To: regulator design team. Subject: kick-off, electro-pneumatic proportional pressure regulator

Our machine builders set cylinder force, web tension and spray pressure by hand. They need a regulator that holds its outlet at whatever pressure the machine controller commands. We expect to make 10,000 a year.

**Air**
- Supply is dry, unlubricated air at 1.0 MPa, filtered to 5 µm. Our rule is a proof test at 1.5 times supply.
- The outlet is settable from 0.02 to 0.8 MPa, within 0.01 MPa when steady. A zero command brings it below 0.01 MPa.
- It passes 3,000 L/min of free air into an empty cylinder, and relieves surplus outlet air.
- It doesn't bleed air while holding. If power fails, the outlet neither jumps nor drops at once.

**Electrical and operator**
- 24 V DC ±10%, at most 200 mA, commanded over RS-232.
- An operator reads the outlet pressure from the front, and sets limits and zero at the unit with no more than 3 N of finger force.

**Surroundings**
- Machine halls at 10 to 45 °C, IP65.
- At most 75 × 75 × 175 mm without fittings and plugs, and 850 g.

**It must mate with**
- G3/8 fittings for supply and outlet, on one axis at opposite sides; a G3/8 silencer; an R1/8 gauge, where fitted.
- Two machine cables with M12 × 1 A-coded female plugs.
- A bracket underneath with four M3 screws on 37 × 39 mm.
- The joining clamps of our air-preparation units. They grip a port section 34 mm wide, in pockets 9.5 wide, 23 high and 4.8 mm deep, front and rear. The pockets are centred on the port axis, 7 mm in from each port face.

Processes and suppliers are open.

## Design

**What the air and 200 mA ask for**

1. **Passage.** At 1.1 MPa absolute, each effective mm² passes about 0.2 × 11 × 60 = 132 L/min. So 3,000 L/min needs 23 mm² effective. Turns and threads waste more than half, so I want at least 60 mm² of real area all along the supply path.

2. **Air moves the main valve.** A 13.4 mm seat has 141 mm², so a plain poppet is held by 141 N at 1.0 MPa; even a balanced one takes about 14 + 5 + 9 = 28 N of spring, drag and pressure. A direct solenoid has under 5 W and must pull through at least 60 / (π × 13.4) = 1.4 mm, where I expect it to give less. Small solenoid valves therefore control air over a diaphragm, which does the work.

3. **Two shut-off pilot valves, fill and vent.** A nozzle and flapper would be simpler, but bleeds all the time. With both valves shut at rest, the pilot air is trapped, which also covers a power failure. Each coil is 250 ohms: 24 / 250 = 96 mA. Both together would leave 8 mA for the electronics, so they are pulsed in turn.

4. **Diaphragm, not piston.** The free web runs from the 32 mm discs to a 44 mm opening, so the effective diameter is 38 mm and the area 1,134 mm². A piston that size would need a sliding seal. Scaled from about 5 N on a 13 mm O-ring, it drags 15 N, or 0.013 MPa, so it could stick and jump by more than the allowed error.

5. **One stack.** Electronics beside the valve would be 68 + 50 = 118 mm wide, against 75. They go on top: 68 mm square plates, then a 50 mm square cover.

**One stem, two poppets**

6. **Balanced poppets.** Each brass poppet slides by a 12.95 mm skirt in an O-ring, and a hole through it brings outlet pressure to its back. On the supply side 9 mm² stays unbalanced, or 9 N. The supply seat (13.4 mm) is wider than the skirt and the exhaust seat (12 mm) narrower, so pressure shuts both.

7. **Travel.** The stem moves 2.5 mm each way. Each clip takes up 0.2 mm before it moves its poppet, so both can be shut together.

8. **Springs.** Each poppet spring gives 14 N shut and 20 N open. A 24 N bias spring lifts the stem against the exhaust poppet's 14 N and about 5 N of drag, so a vented pilot chamber empties the outlet to near zero. The web's stiffness adds about 5 N over the first 0.4 mm, so the supply poppet starts to open at about (24 + 14 + 5 + 9 + 5) / 1,134 = 0.05 MPa across the diaphragm.

9. **Ways.** The 9.5 mm ways are the narrowest supply passage, at 71 mm². The outlet way lies 2.8 mm above its port's axis; on the axis it would break into the supply chamber.

**Holding 1.5 MPa**

10. **Joints.** The worst is at the diaphragm. Over the 51.4 mm bead groove, proof pressure lifts with 3,110 N, or 780 N on each of four M4 screws. At 1.5 N m each is preloaded to about 1,900 N.

11. **Screws from both sides.** The intermediate plate takes four screws from above and four from below, so the pilot plate comes off without opening the body joint. The body is a cross under a square flange, which leaves its corners free for the lower screws.

12. **Body wall.** Beside the bottom screws 2.4 mm is left round the supply chamber's seal recess: 1.5 × 29 / (2 × 2.4) = 9 MPa, low for A380.

**Pilot valves on a 96 mA coil**

13. **Small seats.** A 0.4 mm orifice in a 0.8 mm land loads the tip with 0.5 N at 1.0 MPa. The spring adds 0.6 N. I estimate the pull at 1.6 N with a hot coil at 21.6 V. Air enters by a side port, so pressure helps to shut the tip.

14. **Adjustable lift.** The 0.3 mm lift would vary with the stack of parts. The core is screwed down onto the plunger, backed off 0.6 turn of its 0.5 mm pitch, and locked.

**Keeping water out, but reading against the air**

15. **Cover.** The M12 barrels are moulded in one with the PC-ABS cover, round eight brass pins, so there are no connector joints to seal. A tongue presses the cover's seal. One odd corner on the tongue lets the cover go on only one way.

16. **Breather.** The sensor reads gauge pressure, so the cover breathes through a membrane and a drilling that opens at the rear.

**Making 10,000 a year**

- Body, bottom cover and two plates: die-cast A380, then machined. They need even cored walls, draft, and stock on seats, joint faces and clamp pockets. Vacuum impregnation with resin closes pores; powder coat follows, with the machined faces masked.
- Cover (PC-ABS), valve base (PPS-GF40), bobbins (PBT-GF30): injection moulded, with draft and slides. The base's orifices are drilled afterwards.
- Poppets (brass C360), stem (stainless 303), cores and plungers (stainless 430): turned from bar, with thread reliefs and lead-ins.
- Diaphragm, seals and key mat: pressed in two-part moulds. Poppet faces and plunger tips are bonded on.
- Discs, pole plate and yoke: stamped DC01, zinc plated.
- Guide tubes: sawn from drawn brass and reamed.
- Cover screws and contact pins: cold headed.
- Springs: coiled from stainless 304. Coils: wound on the bobbins and varnished. Window and label: die cut. Boards: FR4, reflowed.
- Bought: O-rings, the other screws, nuts, washer, clips, locating pin, sensor, display, switches, pin sockets, gauge plug, vent membrane.

**Order of assembly**

1. Put O-ring, spring and supply poppet into the bottom cover; screw it to the body.
2. Nut discs and diaphragm to the stem.
3. Fit locating pin, O-ring and bias spring to the intermediate plate. Pass the stem through; add exhaust spring and poppet from below, then both clips from the side. The 7 mm clips pass the 12 mm seat.
4. Lower this onto the body and tighten from below. The off-centre pin allows one position only.
5. Add the pilot plate, its screws and the gauge plug.
6. Build, set and test the pilot valves aside. Fit seals, membrane and valve unit, then the control board.
7. Put key mat and key board into the cover, plug in the link, and fit the cover with four long screws.
8. Proof test, leak test and calibrate.

**Check against the brief**

- Size: met, 68 × 68 × 155.5 mm against 75 × 75 × 175. Mass: met, 740 g calculated against 850.
- Current: to be tested. At 26.4 V and 10 °C one coil takes 110 mA, which leaves 90 mA for the electronics.
- Ports, plugs and bracket: met. G3/8 supply and outlet face opposite ways on one axis, 22 mm up; the G3/8 exhaust is at the rear and the Rp1/8 gauge port in front. Two M12 × 1 A-coded male connectors take the cables, and four M3 holes on 37 × 39 mm the bracket.
- Clamps: met. The port section is 34 mm wide, with the pockets front and rear, centred on the port axis and 7 mm in from each port face. They are milled to 9.5 × 23 mm right down to the floor, 4.8 mm deep, with 1.2 mm corners for the cutter. Left as cast, 3° of draft would narrow them to 9.5 - 2 × 4.8 × tan 3° = 9.0 mm at the floor, and the clamps might not seat.
- 0.02 to 0.8 MPa: to be tested. Full opening needs about 0.08 MPa across the diaphragm; 0.2 is available at the top setting.
- Error of 0.01 MPa: to be tested.
- 3,000 L/min: to be tested; I estimate 3,400.
- Zero below 0.01 MPa: to be tested. The bias spring has only 5 N in hand, and the web's stiffness, an estimated 12 to 15 N/mm, can take all of it over the 0.4 mm before the exhaust opens. Outlet pressure must then help; 0.01 MPa gives 11 N.
- No bleed, and holding on power failure: to be tested. The outlet holds only as long as the pilot air doesn't leak.
- Proof pressure, IP65 and 10 to 45 °C: to be tested. Heat matters most at the pilot valves, with 1.6 N against 1.1 N.
- Key force: to be tested, estimated at 2 N.
- Reading from the front: met, three digits behind a window.
- Relief of surplus air, settings by key and RS-232 control: to be tested.

Trade-offs I accept: without air the exhaust poppet can stand slightly open, and the control board must come off before the pilot valves.

design.py (build123d, millimetres) builds the pieces and their assembly, and ends with product, the parts list, where each made piece names the folder of its shop programs. Its other words: bodies: what moves as one, the first standing still; joins: how the copies of a body hold; joints: a tree, each at 0 in the pose drawn; after: joints that move first; flexible: thin and springy; stops: copies that meet at the end of a range; followers: pushed along until they touch; springs: their two ends; order: each copy with the way it comes from, and how far; show: about six seconds of the product at work; bends: pressed aside as the other moves; in_place: wound, tied or threaded where it sits; limbs: a latch, tab or flap that bends as part of its piece; yearly: how many are made in a year; spec: the ratings, loads, sizes and flows of such a product; harnesses: wires and cables with their ends, holds and runs, cut to length. Part 1 of 2:

FILE: design.py
"""Electro-pneumatic pressure regulator: 0.02 to 0.8 MPa, G3/8 ports, 24 V DC, RS-232, IP65.

Two solenoid valves fill and vent the chamber over a diaphragm. Its stem pushes the supply
poppet open, or lifts the exhaust poppet, until outlet and pilot pressure balance.
"""

from math import radians, sin, tan

from build123d import *


# Heights over the underside, or of the single piece where the name ends in _H
BOTTOM_H, BODY_TOP, MID_H, PILOT_H, PLINTH_H, COVER_H = 7, 44, 17.5, 11, 3.5, 67.5
SEAM = BODY_TOP + MID_H
DECK_H = PILOT_H + PLINTH_H
DECK = SEAM + DECK_H
ROOF = DECK + COVER_H

# Castings and mouldings
STOCK, CAST_WALL, CAST_R, EDGE_R, DRAFT, CORE_DRAFT, MOULD_DRAFT = 0.4, 3, 1, 0.5, 1, 3, 0.6

# Threads as (major diameter, pitch, tap drill), and clearance holes
M3, M4, M5, M5_FINE = (3, 0.5, 2.5), (4, 0.7, 3.3), (5, 0.8, 4.2), (5, 0.5, 4.5)
G38 = (16.66, 1.337, 15.25)
G18 = (9.728, 0.907, 8.6)  # ISO 7 Rp1/8, for a DIN 906 plug
M3_CLEAR, M4_CLEAR, M4_SUNK_HEAD = 3.4, 4.5, 8.96  # ISO 273, ISO 10642
DRIVER_SLOT = (1, 1.2)  # holds a stud while its nut is tightened

# O-rings as (bore, cord), greased when fitted
CHAMBER_RING, LINK_RING, POPPET_RING, TUBE_RING = (26, 1.5), (12, 1.5), (13, 1.5), (7, 1.5)
ROD_RING, RISER_RING, SENSOR_RING = (4.3, 1), (3.5, 1), (3, 1.2)
GLAND, SLIDING_GLAND = 0.8, 0.9  # the room that a seal gets, as a share of its thickness

# Body
PLATE, PLATE_R, STACK_PITCH, FLANGE_T = 68, 5, 57, 4.5
PAD_W, PAD_Z, BOSS_W, BOSS_Z, SADDLE = 34, 3, 24, 10.5, 47
PORT_Z, GAUGE_Z = 22, 27
CLAMP_POCKET, CLAMP_X, CLAMP_DEPTH = (9.5, 23), 27, 4.8  # for the clamps that join modular units
PORT_THREAD, PORT_DEPTH, EXHAUST_DEPTH, GAUGE_THREAD, GAUGE_DEPTH = 12.5, 17.5, 19.5, 10, 11.5
PORT_TAPPED, PORT_MOUTH = PORT_THREAD + 2 * G38[1], 17.5  # the tap's lead goes past the full thread
KEY_PIN, KEY_PIN_D, KEY_PIN_L = (30, 21), 3, 24  # lets body and plates go together one way only
CHAMBER_D, SEAT_D, SEAT_LAND, SEAT_H, SEAT_FLANK = 26, 12, 0.3, 1, 0.85
SUPPLY_MOUTH = 13.4  # wider than the guide, as the exhaust seat is narrower, so that pressure shuts both poppets
SUPPLY_SEAT, EXHAUST_SEAT = 17, 33.5
KIDNEY_R, KIDNEY_W, KIDNEY_DEPTH = 10.3, 4.2, 11.5  # lead the ports to their chambers
WAY_D, OUTLET_WAY_Z, WAY_END, GAUGE_WAY_D = 9.5, 24.8, 10.3, 5
LINK_X, LINK_REACH, LINK_DEPTH, AIRWAY_D = 24.5, 5, 9, 2  # pilot supply left, feedback right
RISER_X, TAP_X = LINK_X + LINK_REACH, 20

# Bottom cover
BOTTOM, BOTTOM_R, BRACKET_PITCH = (46, 50), 4, (37, 39)
BOTTOM_PITCH, BOTTOM_RECESS, BOTTOM_THREAD, BOTTOM_DRILLED = (30, 23), 3.5, 10, 11.5

# Main valve
STROKE, LOST_MOTION, SEAT_BITE = 2.5, 0.2, 0.2
LIFT = STROKE - LOST_MOTION
GUIDE_D, GUIDE_MOUTH, GUIDE_OUTSIDE, GUIDE_DEPTH, RUNNING = 13, 13.3, 19, 9.7, 0.05
POPPET_D, POPPET_L, HEAD_L, FACE_T, NOSE_D, NOSE_TIP, NOSE_L = 16, 12.4, 2.7, 1.5, 9, 7, 1.5
SKIRT_D, BALANCE_D, POCKET_D, POCKET_FLOOR = GUIDE_D - RUNNING, 5.4, 10.4, 2.7
GUIDE_GROOVE_D, GUIDE_GROOVE_W, GUIDE_GROOVE_Z = SKIRT_D + 2 * SLIDING_GLAND * POPPET_RING[1], 2, 3.4  # under the guide's mouth
SPRING_D, SPRING_WIRE, SPRING_L, SPRING_FREE, SPRING_COILS = 10, 1, 12.5, 18.5, 5  # 14 N on the seat, against 5 N of seal drag
# The bias spring's 24 N outweigh the exhaust poppet's spring and seal, so that a vented pilot chamber empties the outlet.
BIAS_D, BIAS_WIRE, BIAS_L, BIAS_FREE, BIAS_COILS, BIAS_WELL = 24, 1.5, 11.5, 24, 2, (18.2, 27.6)
SUPPLY_FACE, EXHAUST_FACE = SUPPLY_SEAT + SEAT_BITE, EXHAUST_SEAT - SEAT_BITE
SUPPLY_FLOOR = SUPPLY_FACE - POCKET_FLOOR - SPRING_L
EXHAUST_FLOOR = EXHAUST_FACE + POCKET_FLOOR + SPRING_L
CLIP_GROOVE, CLIP_D, CLIP_T, CLIP_SLOT = 3.2, 7, 0.6, 0.65  # DIN 6799
CLIP_Z = (SUPPLY_FACE + NOSE_L + LOST_MOTION, EXHAUST_FACE - NOSE_L - LOST_MOTION - CLIP_T)
STEM_D, STEM_Z, JOURNAL_D, JOURNAL_Z, STEP_D, STUD_L, STUD_RELIEF, CENTRE_HOLE = 4, 15.5, 6, 45.5, 5, 7, (3.1, 1.1), 1.5

# Diaphragm, whose beads seal at rim and hub
BELLY_D, DISC_D, DISC_T, DISC_HOLE = 44, 32, 1.5, 5.1
WEB_T, WEB_SEAT = 2, 1.7  # thick enough for rubber to flow on both sides of the cloth
ROLL_R, ROLL_SHOULDER, ROLL_ANGLE, CLOTH_HOLE, CLOTH_T = 1.7, 1.5, 60, 7, 0.3
BEAD_D, BEAD_W, BEAD_H, BEAD_GROOVE_W, BEAD_GROOVE_H = 49, 1.6, 3.2, 2.4, 2.7
CLOTH_D = BEAD_D + BEAD_W  # its edge comes out only beyond the seal, so that no air wicks along it
HUB_D, HUB_HOLE, HUB_H, WASHER = 8, 4.8, 2.4, (9, 4.3, 0.8)
WEB_Z, STEP_L = SEAM - WEB_T / 2, WEB_T + 2 * DISC_T
DISC_Z = (SEAM - WEB_T - DISC_T, SEAM)
BELLY_FLOOR, DISC_STOP, BIAS_FLOOR = DISC_Z[0] - STROKE, DISC_T + STROKE, DISC_Z[0] - BIAS_L

# Pilot plate
COUNTERBORE_D, COUNTERBORE_H, VENT_X, VENT_Z, VENT_MOUTH = 8.5, 5, -17.5, 5.5, 6.4
VENT_THREAD, VENT_DRILLED, VENT_WAY_D, VENT_TURN_Y = 6, 8, 1.5, -17
DOME_WALL, DOME_H, STOP_D, DIMPLE_D, DECK_THREAD, DECK_DRILLED = 3.6, 9, 7, 3, 7.5, 8.5
DECK_PORT_X = RISER_X - DECK_H  # where the two 45 degree airways come out
VENT_PORT, STOP_PADS, NUT_ROOM = (-14.5, -6), [(-9, 0), (9, 0)], (8, 2.6)
BREATHER, BREATHER_TURN_Y, PATCH_D, PATCH_T = (4, 18.9), 24, 6.4, 0.25  # the sensor's air reference

# Cover
COVER, COVER_R, COVER_WALL, COVER_PITCH, NOTCH, NOTCH_H, NOTCH_R = 50, 4.5, 2.5, 41, 15.5, 4, 2
ROOF_T = 3  # bears the plugs
CEILING = COVER_H - ROOF_T
TUBE_BORE, TUBE_L, COVER_SCREW_L, COVER_SCREW_THREAD = 5.6, 55, 70, 12
SEAL_W, SEAL_H, SEAL_GROOVE_W, TONGUE_W, TONGUE_H = 1.2, 1.5, 1.8, 1.4, 1
ODD_CORNER_R = 2.5  # one corner of the tongue differs, so that the cover goes on one way only
LABEL, LABEL_T, LABEL_R, LABEL_Z, WINDOW, WINDOW_Z = (29, 30.5), 0.25, 0.8, 22.8, (23, 9.5), 28.6
PANE, PANE_T = (27, 13.5), 0.75
KEY_D, KEY_H, KEY_PITCH, KEY_Y, KEY_PLAY = 5.6, 2.6, 13, -6.5, 0.4
MAT_CELL, MAT_WALL, MAT_WEB, KEY_PEG_D, KEY_GAP = (11.4, 9), 1.6, 0.6, 3, 0.3
MAT_SQUEEZE = (0.75, 0.25)  # under and over its web
MAT = (2 * KEY_PITCH + MAT_CELL[0] + 2 * MAT_WALL, MAT_CELL[1] + 2 * MAT_WALL)

# M12 x 1 male connectors, A-coded, IEC 61076-2-101, moulded in one with the cover; the flats carry the seam of the thread's slides
M12_D, M12_H, M12_FLATS, M12_CUP, M12_CUP_H, M12_THREAD, M12_KEY = 12, 12, 11.4, 8.2, 10, 9.5, (1.4, 0.9)
M12_NOSE, M12_NOSE_L = 10.6, 1.5  # under the root of the thread
M12_PITCH, M12_Y, PIN_D, PIN_CIRCLE, PIN_SUNK = 19, 7.5, 1, 5, 2.5
M12_FLOOR, PIN_L, PIN_COLLAR, PIN_CHAMFER = 3, 22.5, (1.5, 0.6), 0.2
M12_TOP = COVER_H + M12_H

# Pilot valves
GASKET_W, GASKET_H, GASKET_ROOM, GASKET_PLAY = 1, 1.3, 1, 0.1
CHANNEL_W, CHANNEL_SHIFT, VENT_CHANNEL_Y = 2.2, 0.3, -5.8
BASE, BASE_R, BASE_T, BASE_H, BASE_FLOOR, BASE_PITCH, SLEEVE_D, VALVE_BOSS = (44, 21), 1, 3.4, 6.5, 2.2, (16, 27), 6.6, 13.8
VALVE_PITCH, VALVE_ROOM, GLAND_H, SIDE_PORT_R, SIDE_PORT_D, SIDE_PORT_H, UNIT_PILOT = 15, 6.3, 2.2, 4.5, 1.4, 3.3, 2.5
ORIFICE_D, NOZZLE, NOZZLE_Z, FEED_D, FEED_H = 0.4, (3.4, 0.8), 3.5, 1.2, 2
POLE, POLE_T, POLE_R, POLE_HOLE, YOKE_W, YOKE_T, YOKE_GAP, YOKE_R = (27.2, 35), 2, 2, 7.2, 26, 1.5, 15.4, 1
GUIDE_TUBE_D, GUIDE_TUBE_BORE, GUIDE_TUBE_MOUTH, GUIDE_TUBE_L, GUIDE_TUBE_Z = 7, 6.1, 6.6, 23.7, 3.6
BOBBIN_BORE, BOBBIN_TUBE, BOBBIN_FLANGE, BOBBIN_T, BOBBIN_PLAY, COIL_D, COIL_H = 7.15, 9, 14.4, 1, 0.2, 14, 17
PLUNGER_D, PLUNGER_L, PLUNGER_LIFT, TIP_D, TIP_T, TIP_BITE, PLUNGER_BORE = 5.9, 14, 0.3, 3, 1, 0.1, 2.5
RETURN_D, RETURN_WIRE, RETURN_L, RETURN_FREE, RETURN_COILS = 2.2, 0.25, 7, 8.5, 12
CORE_D, CORE_ADJUST, CORE_STUD, CORE_RELIEF, CORE_RING_Z, CORE_GROOVE, PLUNGER_CHAMFER = 5.95, 1, 6, (4.3, 1), 3, (4.5, 1.4), 0.3
VOLTS, COIL_TURNS, COIL_WIRE, COIL_OHMS = 24, 3100, 0.1, 250
POLE_Z = DECK + BASE_H
COIL_Z = POLE_Z + POLE_T
BOBBIN_H = COIL_H + 2 * BOBBIN_T
CORE_Z = COIL_Z + BOBBIN_H
PLUNGER_Z = DECK + NOZZLE_Z - TIP_BITE
CORE_FACE = PLUNGER_Z + PLUNGER_L + PLUNGER_LIFT
YOKE_H = BOBBIN_H + BOBBIN_PLAY
CORE_SHANK = COIL_Z + YOKE_H - CORE_ADJUST - CORE_FACE
CORE_L = CORE_SHANK + CORE_STUD

# Electronics
BOARD_T, BOARD_HOLE, CONTACT_HOLE, SCREW_BOSS, SCREW_PILOT = 1.6, 2.4, 1.9, 5, 1.8
RECEPTACLE, RECEPTACLE_FLANGE = (1.8, 3), (2.3, 0.5)
CONTROL_BOARD, CONTROL_Y, CONTROL_Z, CONTROL_SCREW_Z = (43, 40), -11.7, 109, (92, 123.5)
POST_X, POST_Y, POST_W, POST_T, POST_RIB, POST_TOP, POST_PILOT = 17.5, -8.8, 7, 3.2, 2.2, 127, 1.9
SENSOR, SENSOR_T, SENSOR_Z, SENSOR_NOSE, SENSOR_GLAND, TOWER_Y, TOWER_D, TOWER_BORE = 7, 2.7, 101, (3, 3.5), 1.7, -3.5, 6, 3
SENSOR_FACE, BLIND_PILOT = CONTROL_Y + SENSOR_T + 0.15, 5.4
DISPLAY, DIGIT, DIGIT_PITCH, SEGMENT_W, DIGIT_SLANT = (24, 12, 8.5), (4, 7), 7.2, 0.7, 6
KEY_BOARD, KEY_BOARD_TAB, KEY_BOARD_DROP = (43, 29), (16, 4), 7
KEY_SCREWS = [(-18, 3.5), (18, 3.5), (0, -15.5)]
SWITCH_W, SWITCH_BODY_H, SWITCH_H, BUTTON_D, KEY_TRAVEL, KEY_TILT = 6, 3.4, 4.3, 3.5, 0.25, 5.5  # B3S-1000
KEY_BOARD_TOP = DECK + CEILING - KEY_BOARD_DROP
SOCKET_Z, COIL_SOCKET_X, KEY_SOCKET_Y, LEAD_Z = 113.3, 10.4, 1.5, 98
LINK_NETS = ["+24V", "GND", "TXD", "RXD", "KEYS"]

UP, DOWN = (Align.CENTER, Align.CENTER, Align.MIN), (Align.CENTER, Align.CENTER, Align.MAX)
CUT = Mode.SUBTRACT
SIDES = (-1, 1)


def corners(dx, dy):
    return [(i * dx / 2, j * dy / 2) for i in SIDES for j in SIDES]


STACK_SCREWS, COVER_SCREWS = corners(STACK_PITCH, STACK_PITCH), corners(COVER_PITCH, COVER_PITCH)
BOTTOM_SCREWS, BRACKET_HOLES, BASE_SCREWS = corners(*BOTTOM_PITCH), corners(*BRACKET_PITCH), corners(*BASE_PITCH)
LINKS, RISERS, PORT_TAPS = ([(s * x, 0) for s in SIDES] for x in (LINK_X, RISER_X, TAP_X))
FEEDBACK, UNIT_SCREWS = PORT_TAPS[1], [(0, s * BASE_PITCH[1] / 2) for s in SIDES]
VALVES = [(s * VALVE_PITCH / 2, 0) for s in SIDES]  # fill, vent
SIDE_PORTS = [(x - SIDE_PORT_R, y) for x, y in VALVES]  # air enters both valves here, so that it presses their tips shut
KEYS, CONNECTORS = [(i * KEY_PITCH, KEY_Y) for i in (-1, 0, 1)], [(s * M12_PITCH / 2, M12_Y) for s in SIDES]
CONTACTS = [tuple(Vector(PIN_CIRCLE / 2, 0).rotate(Axis.Z, 45 + 90 * i))[:2] for i in range(4)]
CONTACT_HOLES = [(x + dx, y + dy) for x, y in CONNECTORS for dx, dy in CONTACTS]
CONTROL_SCREWS = [(s * POST_X, z) for s in SIDES for z in CONTROL_SCREW_Z] + [(POST_X, 2 * SENSOR_Z - CONTROL_SCREW_Z[0])]  # two straddle the sensor
SEATS = [(SUPPLY_SEAT, SUPPLY_MOUTH, -1), (EXHAUST_SEAT, SEAT_D, 1)]  # as (height, mouth, the way it looks)
# Slanted airways of the pilot plate as (mouth, end, diameter, overrun): supply, sensor, vent, breather
SLANTED = [*[((s * RISER_X, 0, 0), (s * DECK_PORT_X, 0, DECK_H), AIRWAY_D, 1.5) for s in SIDES],
           ((*VENT_PORT, DECK_H), (VENT_X, VENT_TURN_Y, VENT_Z), VENT_WAY_D, 0), ((*BREATHER, DECK_H), (BREATHER[0], BREATHER_TURN_Y, VENT_Z), VENT_WAY_D, 0)]


def slope(length, degrees):
    return length * tan(radians(degrees))


def above(z):
    return Plane.XY.offset(z)


def below(z):
    return Plane((0, 0, z), x_dir=(1, 0, 0), z_dir=(0, 0, -1))


def on(z, points, way=1):
    """Places on a level face that looks up, or down."""
    return Locations(*[Plane((x, y, z), x_dir=(1, 0, 0), z_dir=(0, 0, way)) for x, y in points])


def side(way, z, across=0):
    """The place at a height on a side of the stack, looking outward."""
    x, y = way
    return Plane((x * PLATE / 2 + abs(y) * across, y * PLATE / 2, z), z_dir=(x, y, 0))


LEFT, RIGHT, FRONT, REAR = (-1, 0), (1, 0), (0, -1), (0, 1)
PORTS = [(LEFT, PORT_Z, PORT_DEPTH), (RIGHT, PORT_Z, PORT_DEPTH), (REAR, GAUGE_Z, EXHAUST_DEPTH)]  # inlet, outlet, exhaust
COVER_FRONT = Plane((0, -COVER / 2, 0), x_dir=(1, 0, 0), z_dir=(0, -1, slope(1, MOULD_DRAFT)))


def outside(ring):
    return ring[0] + 2 * ring[1]


def bore(d, depth):
    Cylinder(d / 2, depth, align=DOWN, mode=CUT)


def countersink(d, angle=90):
    Cone(0, d / 2, d / 2 / tan(radians(angle / 2)), align=DOWN, mode=CUT)


def tapped(thread, length, drilled):
    bore(thread[0], length)
    bore(thread[2], drilled)


def ring_recess(ring):
    bore(outside(ring), GLAND * ring[1])


def poppet_guide():
    """A bore for the poppet's skirt, with the groove of its O-ring between two lands."""
    bore(GUIDE_D, GUIDE_DEPTH)
    Cone(GUIDE_D / 2, GUIDE_MOUTH / 2, slope((GUIDE_MOUTH - GUIDE_D) / 2, 60), align=DOWN, mode=CUT)
    add(Pos(0, 0, -GUIDE_GROOVE_Z) * Solid.make_cylinder(GUIDE_GROOVE_D / 2, GUIDE_GROOVE_W, above(-GUIDE_GROOVE_W / 2)), mode=CUT)


def cored_hole(d, depth):
    Cone(d / 2 - slope(depth, 2), d / 2, depth, align=DOWN, mode=CUT)


def core_out(part, depth, angle=CORE_DRAFT, radius=CAST_R):
    """Sinks the last sketch as drafted pockets with rounded floors."""
    plane = part.pending_face_planes[0]
    for core in extrude(amount=depth, mode=Mode.PRIVATE).solids():
        core = core.draft(core.faces().filter_by(plane, reverse=True), plane, angle)
        floor = core.faces().sort_by(Axis(plane.origin, plane.z_dir))[-1]
        add(core.fillet(radius, floor.edges()), mode=CUT)


def kidney(middle, span):
    with BuildSketch() as slot:
        with BuildLine(mode=Mode.PRIVATE) as path:
            CenterArc((0, 0), KIDNEY_R, middle - span / 2, span)
        SlotArc(path.edge(), KIDNEY_W)
    return slot.sketch


# ---- Body ----


def make_body_casting():
    top, half, flange_z = BODY_TOP + STOCK, PLATE / 2, BODY_TOP - FLANGE_T
    root = slope(half, DRAFT)
    with BuildPart() as body:
        with BuildSketch(Plane.YZ):  # the flange, drafted for the front and rear slides
            Polygon((-half, flange_z), (0, flange_z - root), (half, flange_z), (half, top), (-half, top), align=None)
        extrude(amount=half, both=True)
        with BuildSketch():
            RectangleRounded(PLATE, PLATE, PLATE_R)
        extrude(amount=top, mode=Mode.INTERSECT)
        with BuildSketch(above(PAD_Z)):  # port pads
            RectangleRounded(PLATE, PAD_W, EDGE_R)
        extrude(amount=BOSS_Z - PAD_Z)
        with BuildSketch(above(BOSS_Z)) as cross:  # with the gauge and exhaust bosses
            Rectangle(PLATE, PAD_W)
            Trapezoid(BOSS_W + 2 * root, half, 90 - DRAFT, align=(Align.CENTER, Align.MIN))
            mirror(about=Plane.XZ)
            fillet([v for v in cross.vertices() if max(abs(v.X), abs(v.Y)) > half - 1], EDGE_R)
            fillet([v for v in cross.vertices() if max(abs(v.X), abs(v.Y)) < half - 1], 2 * CAST_R)
        extrude(amount=top - BOSS_Z)
        with BuildSketch(Plane.XZ):  # saddle for the bottom cover
            Trapezoid(SADDLE - STOCK, BOTTOM_H - STOCK, 90 - CORE_DRAFT, align=(Align.CENTER, Align.MIN))
        extrude(amount=half, both=True, mode=CUT)
        for s in SIDES:
            with BuildSketch(Plane((0, s * PAD_W / 2, PORT_Z), x_dir=(1, 0, 0), z_dir=(0, -s, 0))):
                with GridLocations(2 * CLAMP_X, 0, 2, 1):
                    RectangleRounded(*[size - 2 * STOCK for size in CLAMP_POCKET], 1.2)
            core_out(body, CLAMP_DEPTH - STOCK, radius=0.8)
        # supply chamber from below and exhaust chamber from above, each round a raised seat
        for mouth, seat, d, s in ((BOTTOM_H - STOCK, SUPPLY_SEAT, SUPPLY_MOUTH, 1), (top, EXHAUST_SEAT, SEAT_D, -1)):
            floor, crest, waist = seat + s * SEAT_H, seat - s * STOCK, (SUPPLY_SEAT + EXHAUST_SEAT) / 2
            r, ring, wall = SEAT_D / 2 - STOCK, d / 2 + SEAT_LAND + STOCK + 0.1, CHAMBER_D / 2
            with BuildSketch(Plane.XZ):
                Polygon((0, mouth), (wall, mouth), (wall - slope(abs(floor - mouth), 2), floor), (ring + 0.15, floor),
                        (ring, crest), (r, crest), (r - slope(abs(waist - crest), 2), waist), (0, waist), align=None)
            revolve(axis=Axis.Z, mode=CUT)
        with BuildSketch(above(SUPPLY_SEAT + SEAT_H)):
            add(kidney(186, 88))
        core_out(body, KIDNEY_DEPTH, angle=2)
        with BuildSketch(below(EXHAUST_SEAT - SEAT_H)):
            add(kidney(-80, 44))
            with PolarLocations(KIDNEY_R + 0.2, 1, start_angle=53):
                Circle(KIDNEY_W / 2 - 0.1)
        core_out(body, KIDNEY_DEPTH, angle=2)
        for way, z, depth in PORTS:
            with Locations(side(way, z)):
                cored_hole(G38[2] - 2 * STOCK, depth - STOCK)
        with Locations(side(FRONT, GAUGE_Z)):
            cored_hole(G18[2] - 2 * STOCK, GAUGE_DEPTH - STOCK)
            cored_hole(GAUGE_WAY_D + 0.4, half - SEAT_D / 2 - 1.5)
        with Locations(side(RIGHT, OUTLET_WAY_Z)):
            cored_hole(WAY_D + 0.2, half - SEAT_D / 2 - 1.5)
        with on(BOTTOM_H - STOCK, BOTTOM_SCREWS, -1):
            cored_hole(M4[2] - STOCK, BOTTOM_THREAD - 1)
        with BuildSketch(below(top)):  # cups that link each port to its riser
            with Locations(*LINKS):
                Circle(LINK_RING[0] / 2)
        core_out(body, LINK_DEPTH + STOCK)
        # coring that keeps the walls even
        pocket, pocket_y = (BOSS_W - 2 * CAST_WALL, half - PAD_W / 2 - CAST_WALL), (half + PAD_W / 2 - CAST_WALL) / 2
        for plane, front, rear in ((below(top), 9, 6), (above(BOSS_Z), 9, 5.5)):
            for s, depth in ((-1, front), (1, rear)):
                with BuildSketch(plane):
                    with Locations((0, s * pocket_y * plane.y_dir.Y)):
                        RectangleRounded(*pocket, 2)
                core_out(body, depth)
        with BuildSketch(above(PAD_Z)):
            with GridLocations((PLATE + SADDLE) / 2, 0, 2, 1):
                RectangleRounded(5.5, PAD_W - 4 * CAST_WALL, 2)
        core_out(body, 8)
        with BuildSketch(above(BOTTOM_H - STOCK)):
            with GridLocations(41, 0, 2, 1):
                SlotOverall(PAD_W - 4 * CAST_WALL, 3.4, rotation=90)  # ends short of the clamp pockets
        core_out(body, 4.5, radius=0.8)
        with BuildSketch(below(top)):
            with GridLocations(54, 23.5, 2, 2):
                SlotOverall(9.5, 5)
        core_out(body, 9.3)
        with on(top, corners(31, 24)):
            cored_hole(6.8, 20)
        with on(top - 8, [(s * 6.5, -19.2) for s in SIDES]):
            cored_hole(3.6, 14)
    return body.part


def make_body():
    with BuildPart() as body:
        add(make_body_casting())
        split(bisect_by=above(BODY_TOP), keep=Keep.BOTTOM)
        Box(SADDLE, PAD_W + 2, BOTTOM_H, align=UP, mode=CUT)
        for s in SIDES:  # clamp pockets, milled straight so that the clamps seat on the floor
            with BuildSketch(Plane((0, s * PAD_W / 2, PORT_Z), x_dir=(1, 0, 0), z_dir=(0, -s, 0))):
                with GridLocations(2 * CLAMP_X, 0, 2, 1):
                    RectangleRounded(*CLAMP_POCKET, 1.2)
            extrude(amount=CLAMP_DEPTH, mode=CUT)
        for z, seat, way in ((BODY_TOP, EXHAUST_SEAT, 1), (BOTTOM_H, SUPPLY_SEAT, -1)):
            with on(z, [(0, 0)], way):
                ring_recess(CHAMBER_RING)
                bore(POPPET_D, abs(z - seat))
        Cylinder(SEAT_D / 2, BODY_TOP, align=UP, mode=CUT)
        with on(SUPPLY_SEAT, [(0, 0)], -1):
            countersink(SUPPLY_MOUTH, 60)
        for seat, d, way in SEATS:  # the outer flank of each land is cut too
            land = d / 2 + SEAT_LAND
            with BuildSketch(Plane.XZ):
                Polygon((land, seat), (land + SEAT_FLANK, seat - way * SEAT_FLANK), (land + 2 * SEAT_FLANK, seat), align=None)
            revolve(axis=Axis.Z, mode=CUT)
        for way, z, depth in PORTS:
            with Locations(side(way, z)):
                tapped(G38, PORT_TAPPED, depth)
                countersink(PORT_MOUTH)
        with Locations(side(LEFT, PORT_Z), side(REAR, GAUGE_Z)):
            bore(WAY_D, PLATE / 2 - WAY_END)
        with Locations(side(RIGHT, OUTLET_WAY_Z)):
            bore(WAY_D, PLATE / 2 - 2)
        with Locations(side(FRONT, GAUGE_Z)):
            tapped(G18, GAUGE_THREAD, GAUGE_DEPTH)
            countersink(G18[0] + 1)
            bore(GAUGE_WAY_D, PLATE / 2 - 4)
        with on(BODY_TOP, LINKS):
            ring_recess(LINK_RING)
        with on(BODY_TOP - LINK_DEPTH + CAST_R, PORT_TAPS):
            bore(AIRWAY_D, BODY_TOP - LINK_DEPTH - PORT_Z)
        with on(BODY_TOP, STACK_SCREWS):
            bore(M4_CLEAR, FLANGE_T + 1)
        with on(BODY_TOP - FLANGE_T - 0.5, STACK_SCREWS, -1):
            countersink(M4_SUNK_HEAD + 1)
        with on(BODY_TOP, [KEY_PIN]):
            bore(M3_CLEAR, FLANGE_T + 1)
        with on(BOTTOM_H, BOTTOM_SCREWS, -1):
            tapped(M4, BOTTOM_THREAD, BOTTOM_DRILLED)
    return body.part


def make_bottom_cover_casting():
    with BuildPart() as cover:
        with BuildSketch(below(BOTTOM_H + STOCK)):
            RectangleRounded(*BOTTOM, BOTTOM_R)
        extrude(amount=BOTTOM_H + STOCK, taper=2)
        fillet(cover.edges().group_by(Axis.Z)[0], 0.8)
        top = SUPPLY_FLOOR + GUIDE_DEPTH + STOCK
        with Locations((0, 0, top)):  # guide of the supply poppet
            Cone(GUIDE_OUTSIDE / 2 + STOCK + 0.2, GUIDE_OUTSIDE / 2 + STOCK, top - BOTTOM_H - STOCK, align=DOWN)
            cored_hole(GUIDE_D - 2 * STOCK, GUIDE_DEPTH)
        with BuildSketch() as recess:  # takes the screw heads
            Rectangle(BOTTOM[0] - 5, BOTTOM[1] - 5)
            with Locations(*BRACKET_HOLES):
                Rectangle(2 * CAST_WALL + 1, 2 * CAST_WALL + 1, mode=CUT)
            Rectangle(CAST_WALL, BOTTOM[1], mode=CUT)
            Rectangle(BOTTOM[0], CAST_WALL, mode=CUT)
            Circle(GUIDE_OUTSIDE / 2, mode=CUT)
            fillet(recess.vertices(), 1.4)
        core_out(cover, BOTTOM_RECESS, radius=0.8)
    return cover.part


def make_bottom_cover():
    top = SUPPLY_FLOOR + GUIDE_DEPTH
    with BuildPart() as cover:
        add(make_bottom_cover_casting())
        split(bisect_by=above(top), keep=Keep.BOTTOM)
        with BuildSketch(above(BOTTOM_H)):
            Circle(PLATE)
            Circle(GUIDE_OUTSIDE / 2, mode=CUT)
        extrude(amount=top, mode=CUT)
        with Locations((0, 0, top)):
            poppet_guide()
        with on(BOTTOM_H, BOTTOM_SCREWS):
            bore(M4_CLEAR, BOTTOM_H)
        with on(BOTTOM_H, BRACKET_HOLES):
            bore(M3[0], BOTTOM_H)
    return cover.part


# ---- Plates ----


def make_mid_plate_casting():
    mouth, belly = EXHAUST_FLOOR - GUIDE_DEPTH - BODY_TOP, SEAM - BELLY_FLOOR
    with BuildPart() as plate:
        with BuildSketch(below(MID_H + STOCK)):
            RectangleRounded(PLATE, PLATE, PLATE_R)
        extrude(amount=MID_H + 2 * STOCK, taper=DRAFT)
        with BuildSketch(below(MID_H + STOCK)):  # feedback chamber under the diaphragm
            Circle(BELLY_D / 2)
        core_out(plate, belly + STOCK)
        with BuildSketch(below(MID_H - belly)):  # well for the bias spring
            Circle(BIAS_WELL[1] / 2)
            Circle(BIAS_WELL[0] / 2, mode=CUT)
        core_out(plate, BELLY_FLOOR - BIAS_FLOOR, radius=0.8)
        with BuildSketch(above(-STOCK)) as coring:
            Rectangle(PLATE - 2 * CAST_WALL, PLATE - 2 * CAST_WALL)
            Circle(outside(CHAMBER_RING) / 2 + 1.5, mode=CUT)
            with Locations(*LINKS):
                Circle(outside(LINK_RING) / 2 + 1.5, mode=CUT)
            with Locations(*STACK_SCREWS):
                Circle(PLATE_R, mode=CUT)
            with Locations(KEY_PIN):
                Circle(KEY_PIN_D / 2 + 2, mode=CUT)
            fillet(coring.vertices(), 1.8)
        core_out(plate, LINK_DEPTH + 1)
        with BuildSketch(above(-STOCK)):
            with Locations(*LINKS):
                Circle(LINK_RING[0] / 2)
        core_out(plate, LINK_DEPTH + STOCK)
        with on(mouth - STOCK, [(0, 0)], -1):  # guide of the exhaust poppet
            Cone(GUIDE_OUTSIDE / 2 + STOCK + 0.2, GUIDE_OUTSIDE / 2 + STOCK, -mouth, align=DOWN)
            cored_hole(GUIDE_D - 2 * STOCK, GUIDE_DEPTH)
        for z, way in ((MID_H + STOCK, 1), (-STOCK, -1)):
            with on(z, STACK_SCREWS, way):
                cored_hole(M4[2] - STOCK, MID_H / 2 - 1)
        with on(MID_H - belly, [(0, 0)]):
            cored_hole(JOURNAL_D - 2 * STOCK, 6)
    return plate.part


def make_mid_plate():
    mouth = EXHAUST_FLOOR - GUIDE_DEPTH - BODY_TOP
    with BuildPart() as plate:
        add(make_mid_plate_casting())
        split(bisect_by=above(MID_H), keep=Keep.BOTTOM)
        split(bisect_by=above(mouth), keep=Keep.TOP)
        with BuildSketch(below(0)):
            Circle(PLATE)
            Circle(GUIDE_OUTSIDE / 2, mode=CUT)
        extrude(amount=-mouth, mode=CUT)
        with on(mouth, [(0, 0)], -1):
            poppet_guide()
            bore(JOURNAL_D, MID_H - mouth)  # needs no seal: outlet pressure stands at both ends
        with on(MID_H, STACK_SCREWS):  # takes a screw from each side
            bore(M4[0], MID_H)
        with on(MID_H, [KEY_PIN]):
            bore(KEY_PIN_D, MID_H)
        with on(BELLY_FLOOR - BODY_TOP, [(0, 0)]):
            countersink(JOURNAL_D + 0.8, 60)
        with on(MID_H, [(0, 0)]):  # seat that clamps the diaphragm's web, and groove for its bead
            bore(BEAD_D, WEB_SEAT)
        with BuildSketch(below(MID_H)):
            Circle((BEAD_D + BEAD_GROOVE_W) / 2)
            Circle((BEAD_D - BEAD_GROOVE_W) / 2, mode=CUT)
        extrude(amount=BEAD_GROOVE_H, mode=CUT)
        with on(MID_H, RISERS):
            ring_recess(RISER_RING)
        with on(MID_H, RISERS + [FEEDBACK]):  # the third hole feeds outlet pressure back
            bore(AIRWAY_D, MID_H - LINK_DEPTH + CAST_R)
    return plate.part


def cover_room(grow=0):
    """The outline of the room in the cover, at its rim."""
    wall, tube = COVER / 2 - COVER_WALL + grow, COVER_PITCH / 2 - COVER_R + grow
    with BuildSketch() as room:
        RectangleRounded(2 * wall, 2 * tube, 1.5 + grow)
        RectangleRounded(2 * tube, 2 * wall, 1.5 + grow)
        fillet([v for v in room.vertices() if abs(v.X + v.Y) < 0.01 and v.X < 0], ODD_CORNER_R - grow)
        fillet([v for v in room.vertices() if abs(abs(v.X) - abs(v.Y)) < 0.01], COVER_R - grow)
    return room.sketch


def seal_track(width):
    with BuildSketch() as track:
        add(cover_room((TONGUE_W + width) / 2))
        add(cover_room((TONGUE_W - width) / 2), mode=CUT)
    return track.sketch


def make_pilot_plate_casting():
    with BuildPart() as plate:
        with BuildSketch(above(-STOCK)):
            RectangleRounded(PLATE, PLATE, PLATE_R)
        extrude(amount=PILOT_H + STOCK, taper=DRAFT)
        fillet(plate.edges().group_by(Axis.Z)[-1], 0.6)
        with BuildSketch(below(DECK_H + STOCK)):  # plinth for the cover
            RectangleRounded(COVER, COVER, COVER_R)
        extrude(amount=PLINTH_H + STOCK, taper=-2)
        with BuildSketch(above(DECK_H - TONGUE_H - GLAND * SEAL_H)):  # groove for the cover's tongue and seal
            add(seal_track(SEAL_GROOVE_W))
        extrude(amount=PLINTH_H, mode=CUT)
        r = BELLY_D / 2
        with BuildSketch(Plane.XZ):  # pilot chamber
            Polygon((0, -STOCK), (r, -STOCK), (r - 0.2, DOME_WALL), (r - 0.2 - DOME_H + DOME_WALL, DOME_H), (0, DOME_H), align=None)
        revolve(axis=Axis.Z, mode=CUT)
        with on(DISC_STOP, BASE_SCREWS + STOP_PADS):  # screw bosses and pads that stop the upper disc
            Cone(STOP_D / 2, STOP_D / 2 + 0.3, DOME_H - DISC_STOP + 1, align=UP)
        with on(DOME_H, [(0, 0)], -1):  # room for the stem's nut
            cored_hole(*NUT_ROOM)
        with BuildSketch(above(-STOCK)) as coring:
            Rectangle(PLATE - 2 * CAST_WALL, PLATE - 2 * CAST_WALL)
            Circle(BEAD_D / 2 + 2, mode=CUT)
            for angle in (-45, 0, 45):  # ribs for the screws and airways
                Rectangle(2 * PLATE, 6.6, rotation=angle, mode=CUT)
            with Locations(*STACK_SCREWS):
                Rectangle(COUNTERBORE_D + 3.5, COUNTERBORE_D + 3.5, mode=CUT)
            with Locations((VENT_X - 1, -PLATE / 2)):
                Rectangle(M5[0] + 4, COVER / 2 + 5, mode=CUT)
            with Locations((BREATHER[0], PLATE / 2)):
                Rectangle(AIRWAY_D + 3, COVER / 2, mode=CUT)
            with PolarLocations(0, 4), Locations(KEY_PIN):  # one is drilled for the pin, three stop it
                Circle(KEY_PIN_D / 2 + 2, mode=CUT)
            fillet(coring.vertices(), 1.3)
        core_out(plate, PILOT_H - 2.2, radius=0.8)
        with on(-STOCK, corners(COVER_PITCH + 1, COVER_PITCH + 1), -1):
            cored_hole(4.4, 4.6)
        with on(DECK_H + STOCK, corners(25, 37.6)):
            cored_hole(3.6, 6.5)
        with Locations(side(FRONT, VENT_Z, VENT_X)):
            cored_hole(M5[2] - 0.6, VENT_DRILLED - STOCK)
        with on(PILOT_H, STACK_SCREWS):
            cored_hole(COUNTERBORE_D - 2 * STOCK, COUNTERBORE_H - STOCK)
    return plate.part


def make_pilot_plate():
    with BuildPart() as plate:
        add(make_pilot_plate_casting())
        split(bisect_by=above(0), keep=Keep.TOP)
        split(bisect_by=above(DECK_H), keep=Keep.BOTTOM)
        with on(PILOT_H, STACK_SCREWS):
            bore(COUNTERBORE_D, COUNTERBORE_H)
            bore(M4_CLEAR, PILOT_H)
        with on(DECK_H, COVER_SCREWS + BASE_SCREWS):
            tapped(M3, DECK_THREAD, DECK_DRILLED)
        with on(DECK_H, [(0, 0)]):
            bore(VENT_WAY_D, DECK_H)
        with on(0, RISERS, -1):
            countersink(DIMPLE_D)
        with on(DECK_H, [VENT_PORT, BREATHER]):
            countersink(DIMPLE_D)
        for start, end, d, past in SLANTED:
            way = Vector(start) - Vector(end)
            with Locations(Plane(Vector(start) + way.normalized() * d, z_dir=way)):
                bore(d, d + way.length + past)
        with Locations(side(FRONT, VENT_Z, VENT_X)):  # pilot vent, M5
            tapped(M5, VENT_THREAD, VENT_DRILLED)
            countersink(VENT_MOUTH)
            bore(VENT_WAY_D, PLATE / 2 + VENT_TURN_Y + 0.5)
        with Locations(side(REAR, VENT_Z, BREATHER[0])):  # the lowest point of the breather, by which it drains
            bore(AIRWAY_D, PLATE / 2 - BREATHER_TURN_Y + 0.5)
        with on(0, [KEY_PIN], -1):
            bore(M3_CLEAR, (KEY_PIN_L - MID_H) / 2 + 1)
    return plate.part


# ---- Main valve ----

POPPET_PROFILE = [  # radius and height, from the nose to the end of the skirt
    (NOSE_TIP / 2, -NOSE_L), (NOSE_D / 2, -0.5), (NOSE_D / 2, FACE_T), (POPPET_D / 2, FACE_T), (POPPET_D / 2, HEAD_L),
    (SKIRT_D / 2, HEAD_L), (SKIRT_D / 2, POPPET_L - 0.5), (SKIRT_D / 2 - 0.25, POPPET_L)]


def groove(z, d, width):
    """An outside groove round the z axis, by its middle and root diameter."""
    with Locations((0, 0, z)):
        Cylinder(PLATE, width, mode=CUT)
        Cylinder(d / 2, width)


def driver_slot(z):
    with Locations((0, 0, z)):
        Box(PLATE, *DRIVER_SLOT, align=DOWN, mode=CUT)


def make_poppet():
    with BuildPart() as poppet:
        with BuildSketch(Plane.XZ):
            Polygon((0, -NOSE_L), *POPPET_PROFILE, (0, POPPET_L), align=None)
        revolve(axis=Axis.Z)
        with Locations((0, 0, POPPET_L)):
            bore(POCKET_D, POPPET_L - POCKET_FLOOR)
            bore(BALANCE_D, POPPET_L + NOSE_L)  # wider than the stem: outlet pressure reaches the poppet's back
    return poppet.part


def tube(outer, inner, length):
    with BuildPart() as part:
        Cylinder(outer / 2, length, align=UP)
        Cylinder(inner / 2, length, align=UP, mode=CUT)
    return part.part


def make_poppet_face():
    return tube(POPPET_D - 0.5, NOSE_D, FACE_T)


def make_poppet_spring():
    return tube(SPRING_D, SPRING_D - 2 * SPRING_WIRE, SPRING_L)


def make_bias_spring():
    return tube(BIAS_D, BIAS_D - 2 * BIAS_WIRE, BIAS_L)


SHOULDER = DISC_Z[0] - STEM_Z
STEM_L = SHOULDER + STEP_L + STUD_L
STEM_PROFILE = [
    (STEM_D / 2 - 0.3, 0), (STEM_D / 2, 0.3), (STEM_D / 2, JOURNAL_Z - STEM_Z), ((JOURNAL_D - RUNNING) / 2 - 0.3, JOURNAL_Z - STEM_Z),
    ((JOURNAL_D - RUNNING) / 2, JOURNAL_Z - STEM_Z + 0.3), ((JOURNAL_D - RUNNING) / 2, SHOULDER),
    (STEP_D / 2, SHOULDER), (STEP_D / 2, SHOULDER + STEP_L), (M4[0] / 2, SHOULDER + STEP_L),  # the washer seats on this step
    (M4[0] / 2, STEM_L - 0.5), (M4[0] / 2 - 0.5, STEM_L)]
STEM_GROOVES = [(z - STEM_Z + CLIP_T / 2, CLIP_GROOVE, CLIP_SLOT) for z in CLIP_Z] + [(STEM_L - STUD_L + STUD_RELIEF[1] / 2, *STUD_RELIEF)]


def make_stem():
    with BuildPart() as stem:
        with BuildSketch(Plane.XZ):
            Polygon((0, 0), *STEM_PROFILE, (0, STEM_L), align=None)
        revolve(axis=Axis.Z)
        for z, d, width in STEM_GROOVES:
            groove(z, d, width)
        driver_slot(STEM_L)
        with on(0, [(0, 0)], -1):
            countersink(CENTRE_HOLE, 60)
    return stem.part


def make_disc():
    return tube(DISC_D, DISC_HOLE, DISC_T)


def web_section(hole, d, thickness):
    """The diaphragm's web, with a shallow convolution that takes pressure from either side."""
    start = (DISC_D + BELLY_D) / 4 - (ROLL_R + ROLL_SHOULDER) * sin(radians(ROLL_ANGLE))
    with BuildSketch() as section:
        with BuildLine():
            last = Line((hole / 2, 0), (start, 0))
            for radius, turn in ((ROLL_SHOULDER, -ROLL_ANGLE), (ROLL_R, 2 * ROLL_ANGLE), (ROLL_SHOULDER, -ROLL_ANGLE)):
                last = JernArc(last @ 1, last % 1, radius, turn)
            Line(last @ 1, (d / 2, 0))
        trace(line_width=thickness)
    return section.sketch


def make_cloth():
    with BuildPart() as cloth:
        with BuildSketch(Plane.XZ):
            add(web_section(CLOTH_HOLE, CLOTH_D, CLOTH_T))
        revolve(axis=Axis.Z)
    return cloth.part


def make_diaphragm():
    with BuildPart() as diaphragm:
        with BuildSketch(Plane.XZ):
            add(web_section(HUB_HOLE, BEAD_D, WEB_T))
            with Locations((HUB_HOLE / 2, 0)):
                Rectangle((HUB_D - HUB_HOLE) / 2, HUB_H, align=(Align.MIN, Align.CENTER))  # seals on the stem, between the discs
            with Locations((BEAD_D / 2, (WEB_T + BEAD_H - BEAD_GROOVE_H) / 2)):
                Rectangle(BEAD_W, BEAD_H, align=(Align.CENTER, Align.MAX))
            add(web_section(CLOTH_HOLE, CLOTH_D, CLOTH_T), mode=CUT)
        revolve(axis=Axis.Z)
    return diaphragm.part


# ---- Pilot valves ----

FILL_IN, VENT_IN = [(x - CHANNEL_SHIFT, y) for x, y in SIDE_PORTS]
FILL_OUT, VENT_OUT = [(x + CHANNEL_SHIFT, y) for x, y in VALVES]
VENT_ELBOW = (VENT_OUT[0], VENT_CHANNEL_Y)
CHANNELS = [  # airways under the valve base, as (centre, centre, width): supply, pilot, the vent's two legs, sensor
    ((-DECK_PORT_X - 0.7, 0), FILL_IN, CHANNEL_W), (FILL_OUT, VENT_IN, CHANNEL_W), (VENT_OUT, VENT_ELBOW, CHANNEL_W),
    ((VENT_PORT[0], VENT_CHANNEL_Y), VENT_ELBOW, 4), ((DECK_PORT_X, 0), (POST_X, TOWER_Y), 3.4)]
BRIDGES = [((-10.8, 0), (-8.8, 0)), ((8.8, 0), (12.8, 0)), ((0, -1.6), (0, -3.3))]  # make one piece of the four loops


def gasket_outline(play=0):
    with BuildSketch() as outline:
        for start, end, width in [*[(a, b, w + 2 * GASKET_W) for a, b, w in CHANNELS], *[(a, b, GASKET_W) for a, b in BRIDGES]]:
            SlotCenterPoint((Vector(start) + Vector(end)) / 2, end, width + 2 * play)
    return outline.sketch


def make_base_gasket():
    with BuildPart() as gasket:
        with BuildSketch():
            add(gasket_outline())
            for start, end, width in CHANNELS:
                SlotCenterPoint((Vector(start) + Vector(end)) / 2, end, width, mode=CUT)
        extrude(amount=GASKET_H)
    return gasket.part


def make_valve_base(orifices=True):
    sensor, tower = Plane((POST_X, SENSOR_FACE, SENSOR_Z - DECK), z_dir=(0, -1, 0)), SENSOR_Z + POST_W / 2 - DECK - BASE_T
    with BuildPart() as base:
        with BuildSketch():
            RectangleRounded(*BASE, BASE_R)
        extrude(amount=BASE_T, taper=DRAFT)
        with on(0, VALVES):
            Cone(VALVE_BOSS / 2, VALVE_BOSS / 2 - 0.1, BASE_H, align=UP)
        with on(0, BASE_SCREWS + UNIT_SCREWS):  # sleeves under the screws
            Cone(SLEEVE_D / 2, SLEEVE_D / 2 - 0.1, BASE_H, align=UP)
        with BuildSketch():
            with GridLocations(BASE_PITCH[0] / 2, 0, 3, 1):
                Rectangle(SLEEVE_D - 1, BASE_PITCH[1])
        extrude(amount=BASE_T - 0.2, taper=DRAFT)
        with on(BASE_H, BASE_SCREWS):
            bore(M3_CLEAR, BASE_H)
        with on(BASE_H, UNIT_SCREWS):  # these two keep the valves together when they are off the deck
            bore(UNIT_PILOT, BASE_H)
        with BuildSketch(above(BASE_T)):  # posts for the control board
            with Locations((POST_X, POST_Y)):
                Rectangle(POST_W, POST_T, align=(Align.CENTER, Align.MIN))
                with Locations((POST_W / 2, 0)):
                    Rectangle(POST_RIB, POST_W, align=(Align.MAX, Align.MIN))
            mirror(about=Plane.YZ)
        extrude(amount=POST_TOP - DECK - BASE_T, taper=MOULD_DRAFT)
        with BuildSketch(above(BASE_T)):  # tower that leads outlet pressure to the sensor
            SlotCenterPoint((POST_X, TOWER_Y - 1), (POST_X, TOWER_Y), TOWER_D)
        extrude(amount=tower, taper=MOULD_DRAFT)
        for x, z in CONTROL_SCREWS:
            with Locations(Plane((x, CONTROL_Y, z - DECK), z_dir=(0, -1, 0))):
                Cone(SCREW_BOSS / 2 + 0.1, SCREW_BOSS / 2, POST_Y - CONTROL_Y + 1, align=DOWN)
                bore(POST_PILOT, BLIND_PILOT if x > 0 and z < SENSOR_Z else POST_Y - CONTROL_Y + POST_T)
        with Locations(sensor):  # the sensor's shoulder stands just off this land and shuts the O-ring in
            Cylinder(POST_W / 2 - 0.3, 1, align=DOWN)
            bore(SENSOR_NOSE[0] + 2 * GLAND * SENSOR_RING[1], SENSOR_GLAND)
            Cone(SENSOR_NOSE[0] / 2 + GLAND * SENSOR_RING[1], outside(SENSOR_RING) / 2, 0.4, align=DOWN, mode=CUT)
            bore(SENSOR_NOSE[0] + 0.2, TOWER_Y - SENSOR_FACE)
        with Locations((POST_X, TOWER_Y)):
            Cone(TOWER_BORE / 2, TOWER_BORE / 2 - 0.25, SENSOR_Z - DECK - 0.6, align=UP, mode=CUT)
        with on(BASE_H, VALVES):
            bore(GUIDE_TUBE_D + 2 * GLAND * TUBE_RING[1], GLAND_H)
            Cone(GUIDE_TUBE_D / 2 + GLAND * TUBE_RING[1], outside(TUBE_RING) / 2, 0.5, align=DOWN, mode=CUT)
            bore(POLE_HOLE, BASE_H - GUIDE_TUBE_Z)
            bore(VALVE_ROOM, BASE_H - BASE_FLOOR)
        with BuildSketch(above(BASE_FLOOR)):  # lead the side ports in under the guide tubes
            for valve, port in zip(map(Vector, VALVES), map(Vector, SIDE_PORTS)):
                SlotCenterPoint(valve + (port - valve) / 2, valve + (port - valve) * 0.75, SIDE_PORT_D + 0.4)
        extrude(amount=BASE_H - GLAND_H - BASE_FLOOR, mode=CUT)
        with on(BASE_FLOOR, VALVES):
            Cone(NOZZLE[0] / 2, NOZZLE[1] / 2, NOZZLE_Z - BASE_FLOOR, align=UP)
        extrude(gasket_outline(GASKET_PLAY), GASKET_ROOM, dir=(0, 0, 1), mode=CUT)
        with on(0, SIDE_PORTS, -1):
            bore(SIDE_PORT_D, SIDE_PORT_H)
        with on(0, VALVES, -1):
            bore(FEED_D, FEED_H)
            if orifices:
                bore(ORIFICE_D, NOZZLE_Z)
    return base.part


def make_pole_plate():
    with BuildPart() as plate:
        with BuildSketch():
            RectangleRounded(*POLE, POLE_R)
        extrude(amount=POLE_T)
        with on(POLE_T, VALVES):
            bore(POLE_HOLE, POLE_T)
        with on(POLE_T, BASE_SCREWS + UNIT_SCREWS):
            bore(M3_CLEAR, POLE_T)
    return plate.part


def make_yoke():
    leg, top, foot = (YOKE_GAP + YOKE_T) / 2, YOKE_H + YOKE_T / 2, YOKE_T / 2
    with BuildPart() as yoke:
        with BuildSketch(Plane.YZ):
            with BuildLine():
                FilletPolyline((-POLE[1] / 2, foot), (-leg, foot), (-leg, top), (leg, top), (leg, foot), (POLE[1] / 2, foot), radius=YOKE_R + YOKE_T / 2)
            trace(line_width=YOKE_T)
        extrude(amount=YOKE_W / 2, both=True)
        with on(YOKE_T, BASE_SCREWS + UNIT_SCREWS):
            bore(M3_CLEAR, YOKE_T)
        with on(YOKE_H + YOKE_T, VALVES):
            bore(M5_FINE[0], YOKE_T)
    return yoke.part


def make_guide_tube():
    with BuildPart() as guide:
        add(tube(GUIDE_TUBE_D, GUIDE_TUBE_BORE, GUIDE_TUBE_L))
        with Locations((0, 0, GUIDE_TUBE_L)):
            countersink(GUIDE_TUBE_MOUTH)
    return guide.part


def make_bobbin():
    with BuildPart() as bobbin:
        with BuildSketch():  # the flanges' square sides face each other, so that neither coil turns
            Circle(BOBBIN_FLANGE / 2)
            RectangleRounded((VALVE_PITCH - BOBBIN_PLAY) / 2, BOBBIN_FLANGE, 0.5, align=(Align.MIN, Align.CENTER))
        extrude(amount=BOBBIN_T)
        Cylinder(BOBBIN_TUBE / 2, BOBBIN_H / 2, align=UP)
        Cone(BOBBIN_BORE / 2 + slope(BOBBIN_H / 2, MOULD_DRAFT), BOBBIN_BORE / 2, BOBBIN_H / 2, align=UP, mode=CUT)
        mirror(about=above(BOBBIN_H / 2))
    return bobbin.part


def make_winding():
    return tube(COIL_D, BOBBIN_TUBE, COIL_H)


# The core is screwed down until it holds the plunger on its seat, backed off by the lift, and locked by its nut.
CORE_PROFILE = [(CORE_D / 2 - 0.3, 0), (CORE_D / 2, 0.3), (CORE_D / 2, CORE_SHANK),
                (M5_FINE[0] / 2, CORE_SHANK), (M5_FINE[0] / 2, CORE_L - 0.4), (M5_FINE[0] / 2 - 0.4, CORE_L)]
CORE_GROOVES = [(CORE_Z - CORE_RING_Z - CORE_FACE, *CORE_GROOVE), (CORE_SHANK + CORE_RELIEF[1] / 2, *CORE_RELIEF)]


def make_core():
    with BuildPart() as core:
        with BuildSketch(Plane.XZ):
            Polygon((0, 0), *CORE_PROFILE, (0, CORE_L), align=None)
        revolve(axis=Axis.Z)
        for z, d, width in CORE_GROOVES:
            groove(z, d, width)
        driver_slot(CORE_L)
    return core.part


def make_plunger():
    with BuildPart() as plunger:
        Cylinder(PLUNGER_D / 2, PLUNGER_L, align=UP)
        chamfer(plunger.edges().filter_by(GeomType.CIRCLE), PLUNGER_CHAMFER)
        Cylinder(TIP_D / 2, TIP_T, align=UP, mode=CUT)
        with Locations((0, 0, PLUNGER_L)):
            bore(PLUNGER_BORE, RETURN_L - PLUNGER_LIFT)
    return plunger.part


def make_plunger_tip():
    with BuildPart() as tip:
        Cylinder(TIP_D / 2, TIP_T, align=UP)
    return tip.part


def make_plunger_spring():
    return tube(RETURN_D, RETURN_D - 2 * RETURN_WIRE, RETURN_L)


# ---- Cover ----


def make_cover_room():
    with BuildPart() as room:
        extrude(cover_room(), CEILING, dir=(0, 0, 1))
        draft(room.faces().filter_by(Axis.Z, reverse=True), Plane.XY, MOULD_DRAFT)
    return room.part
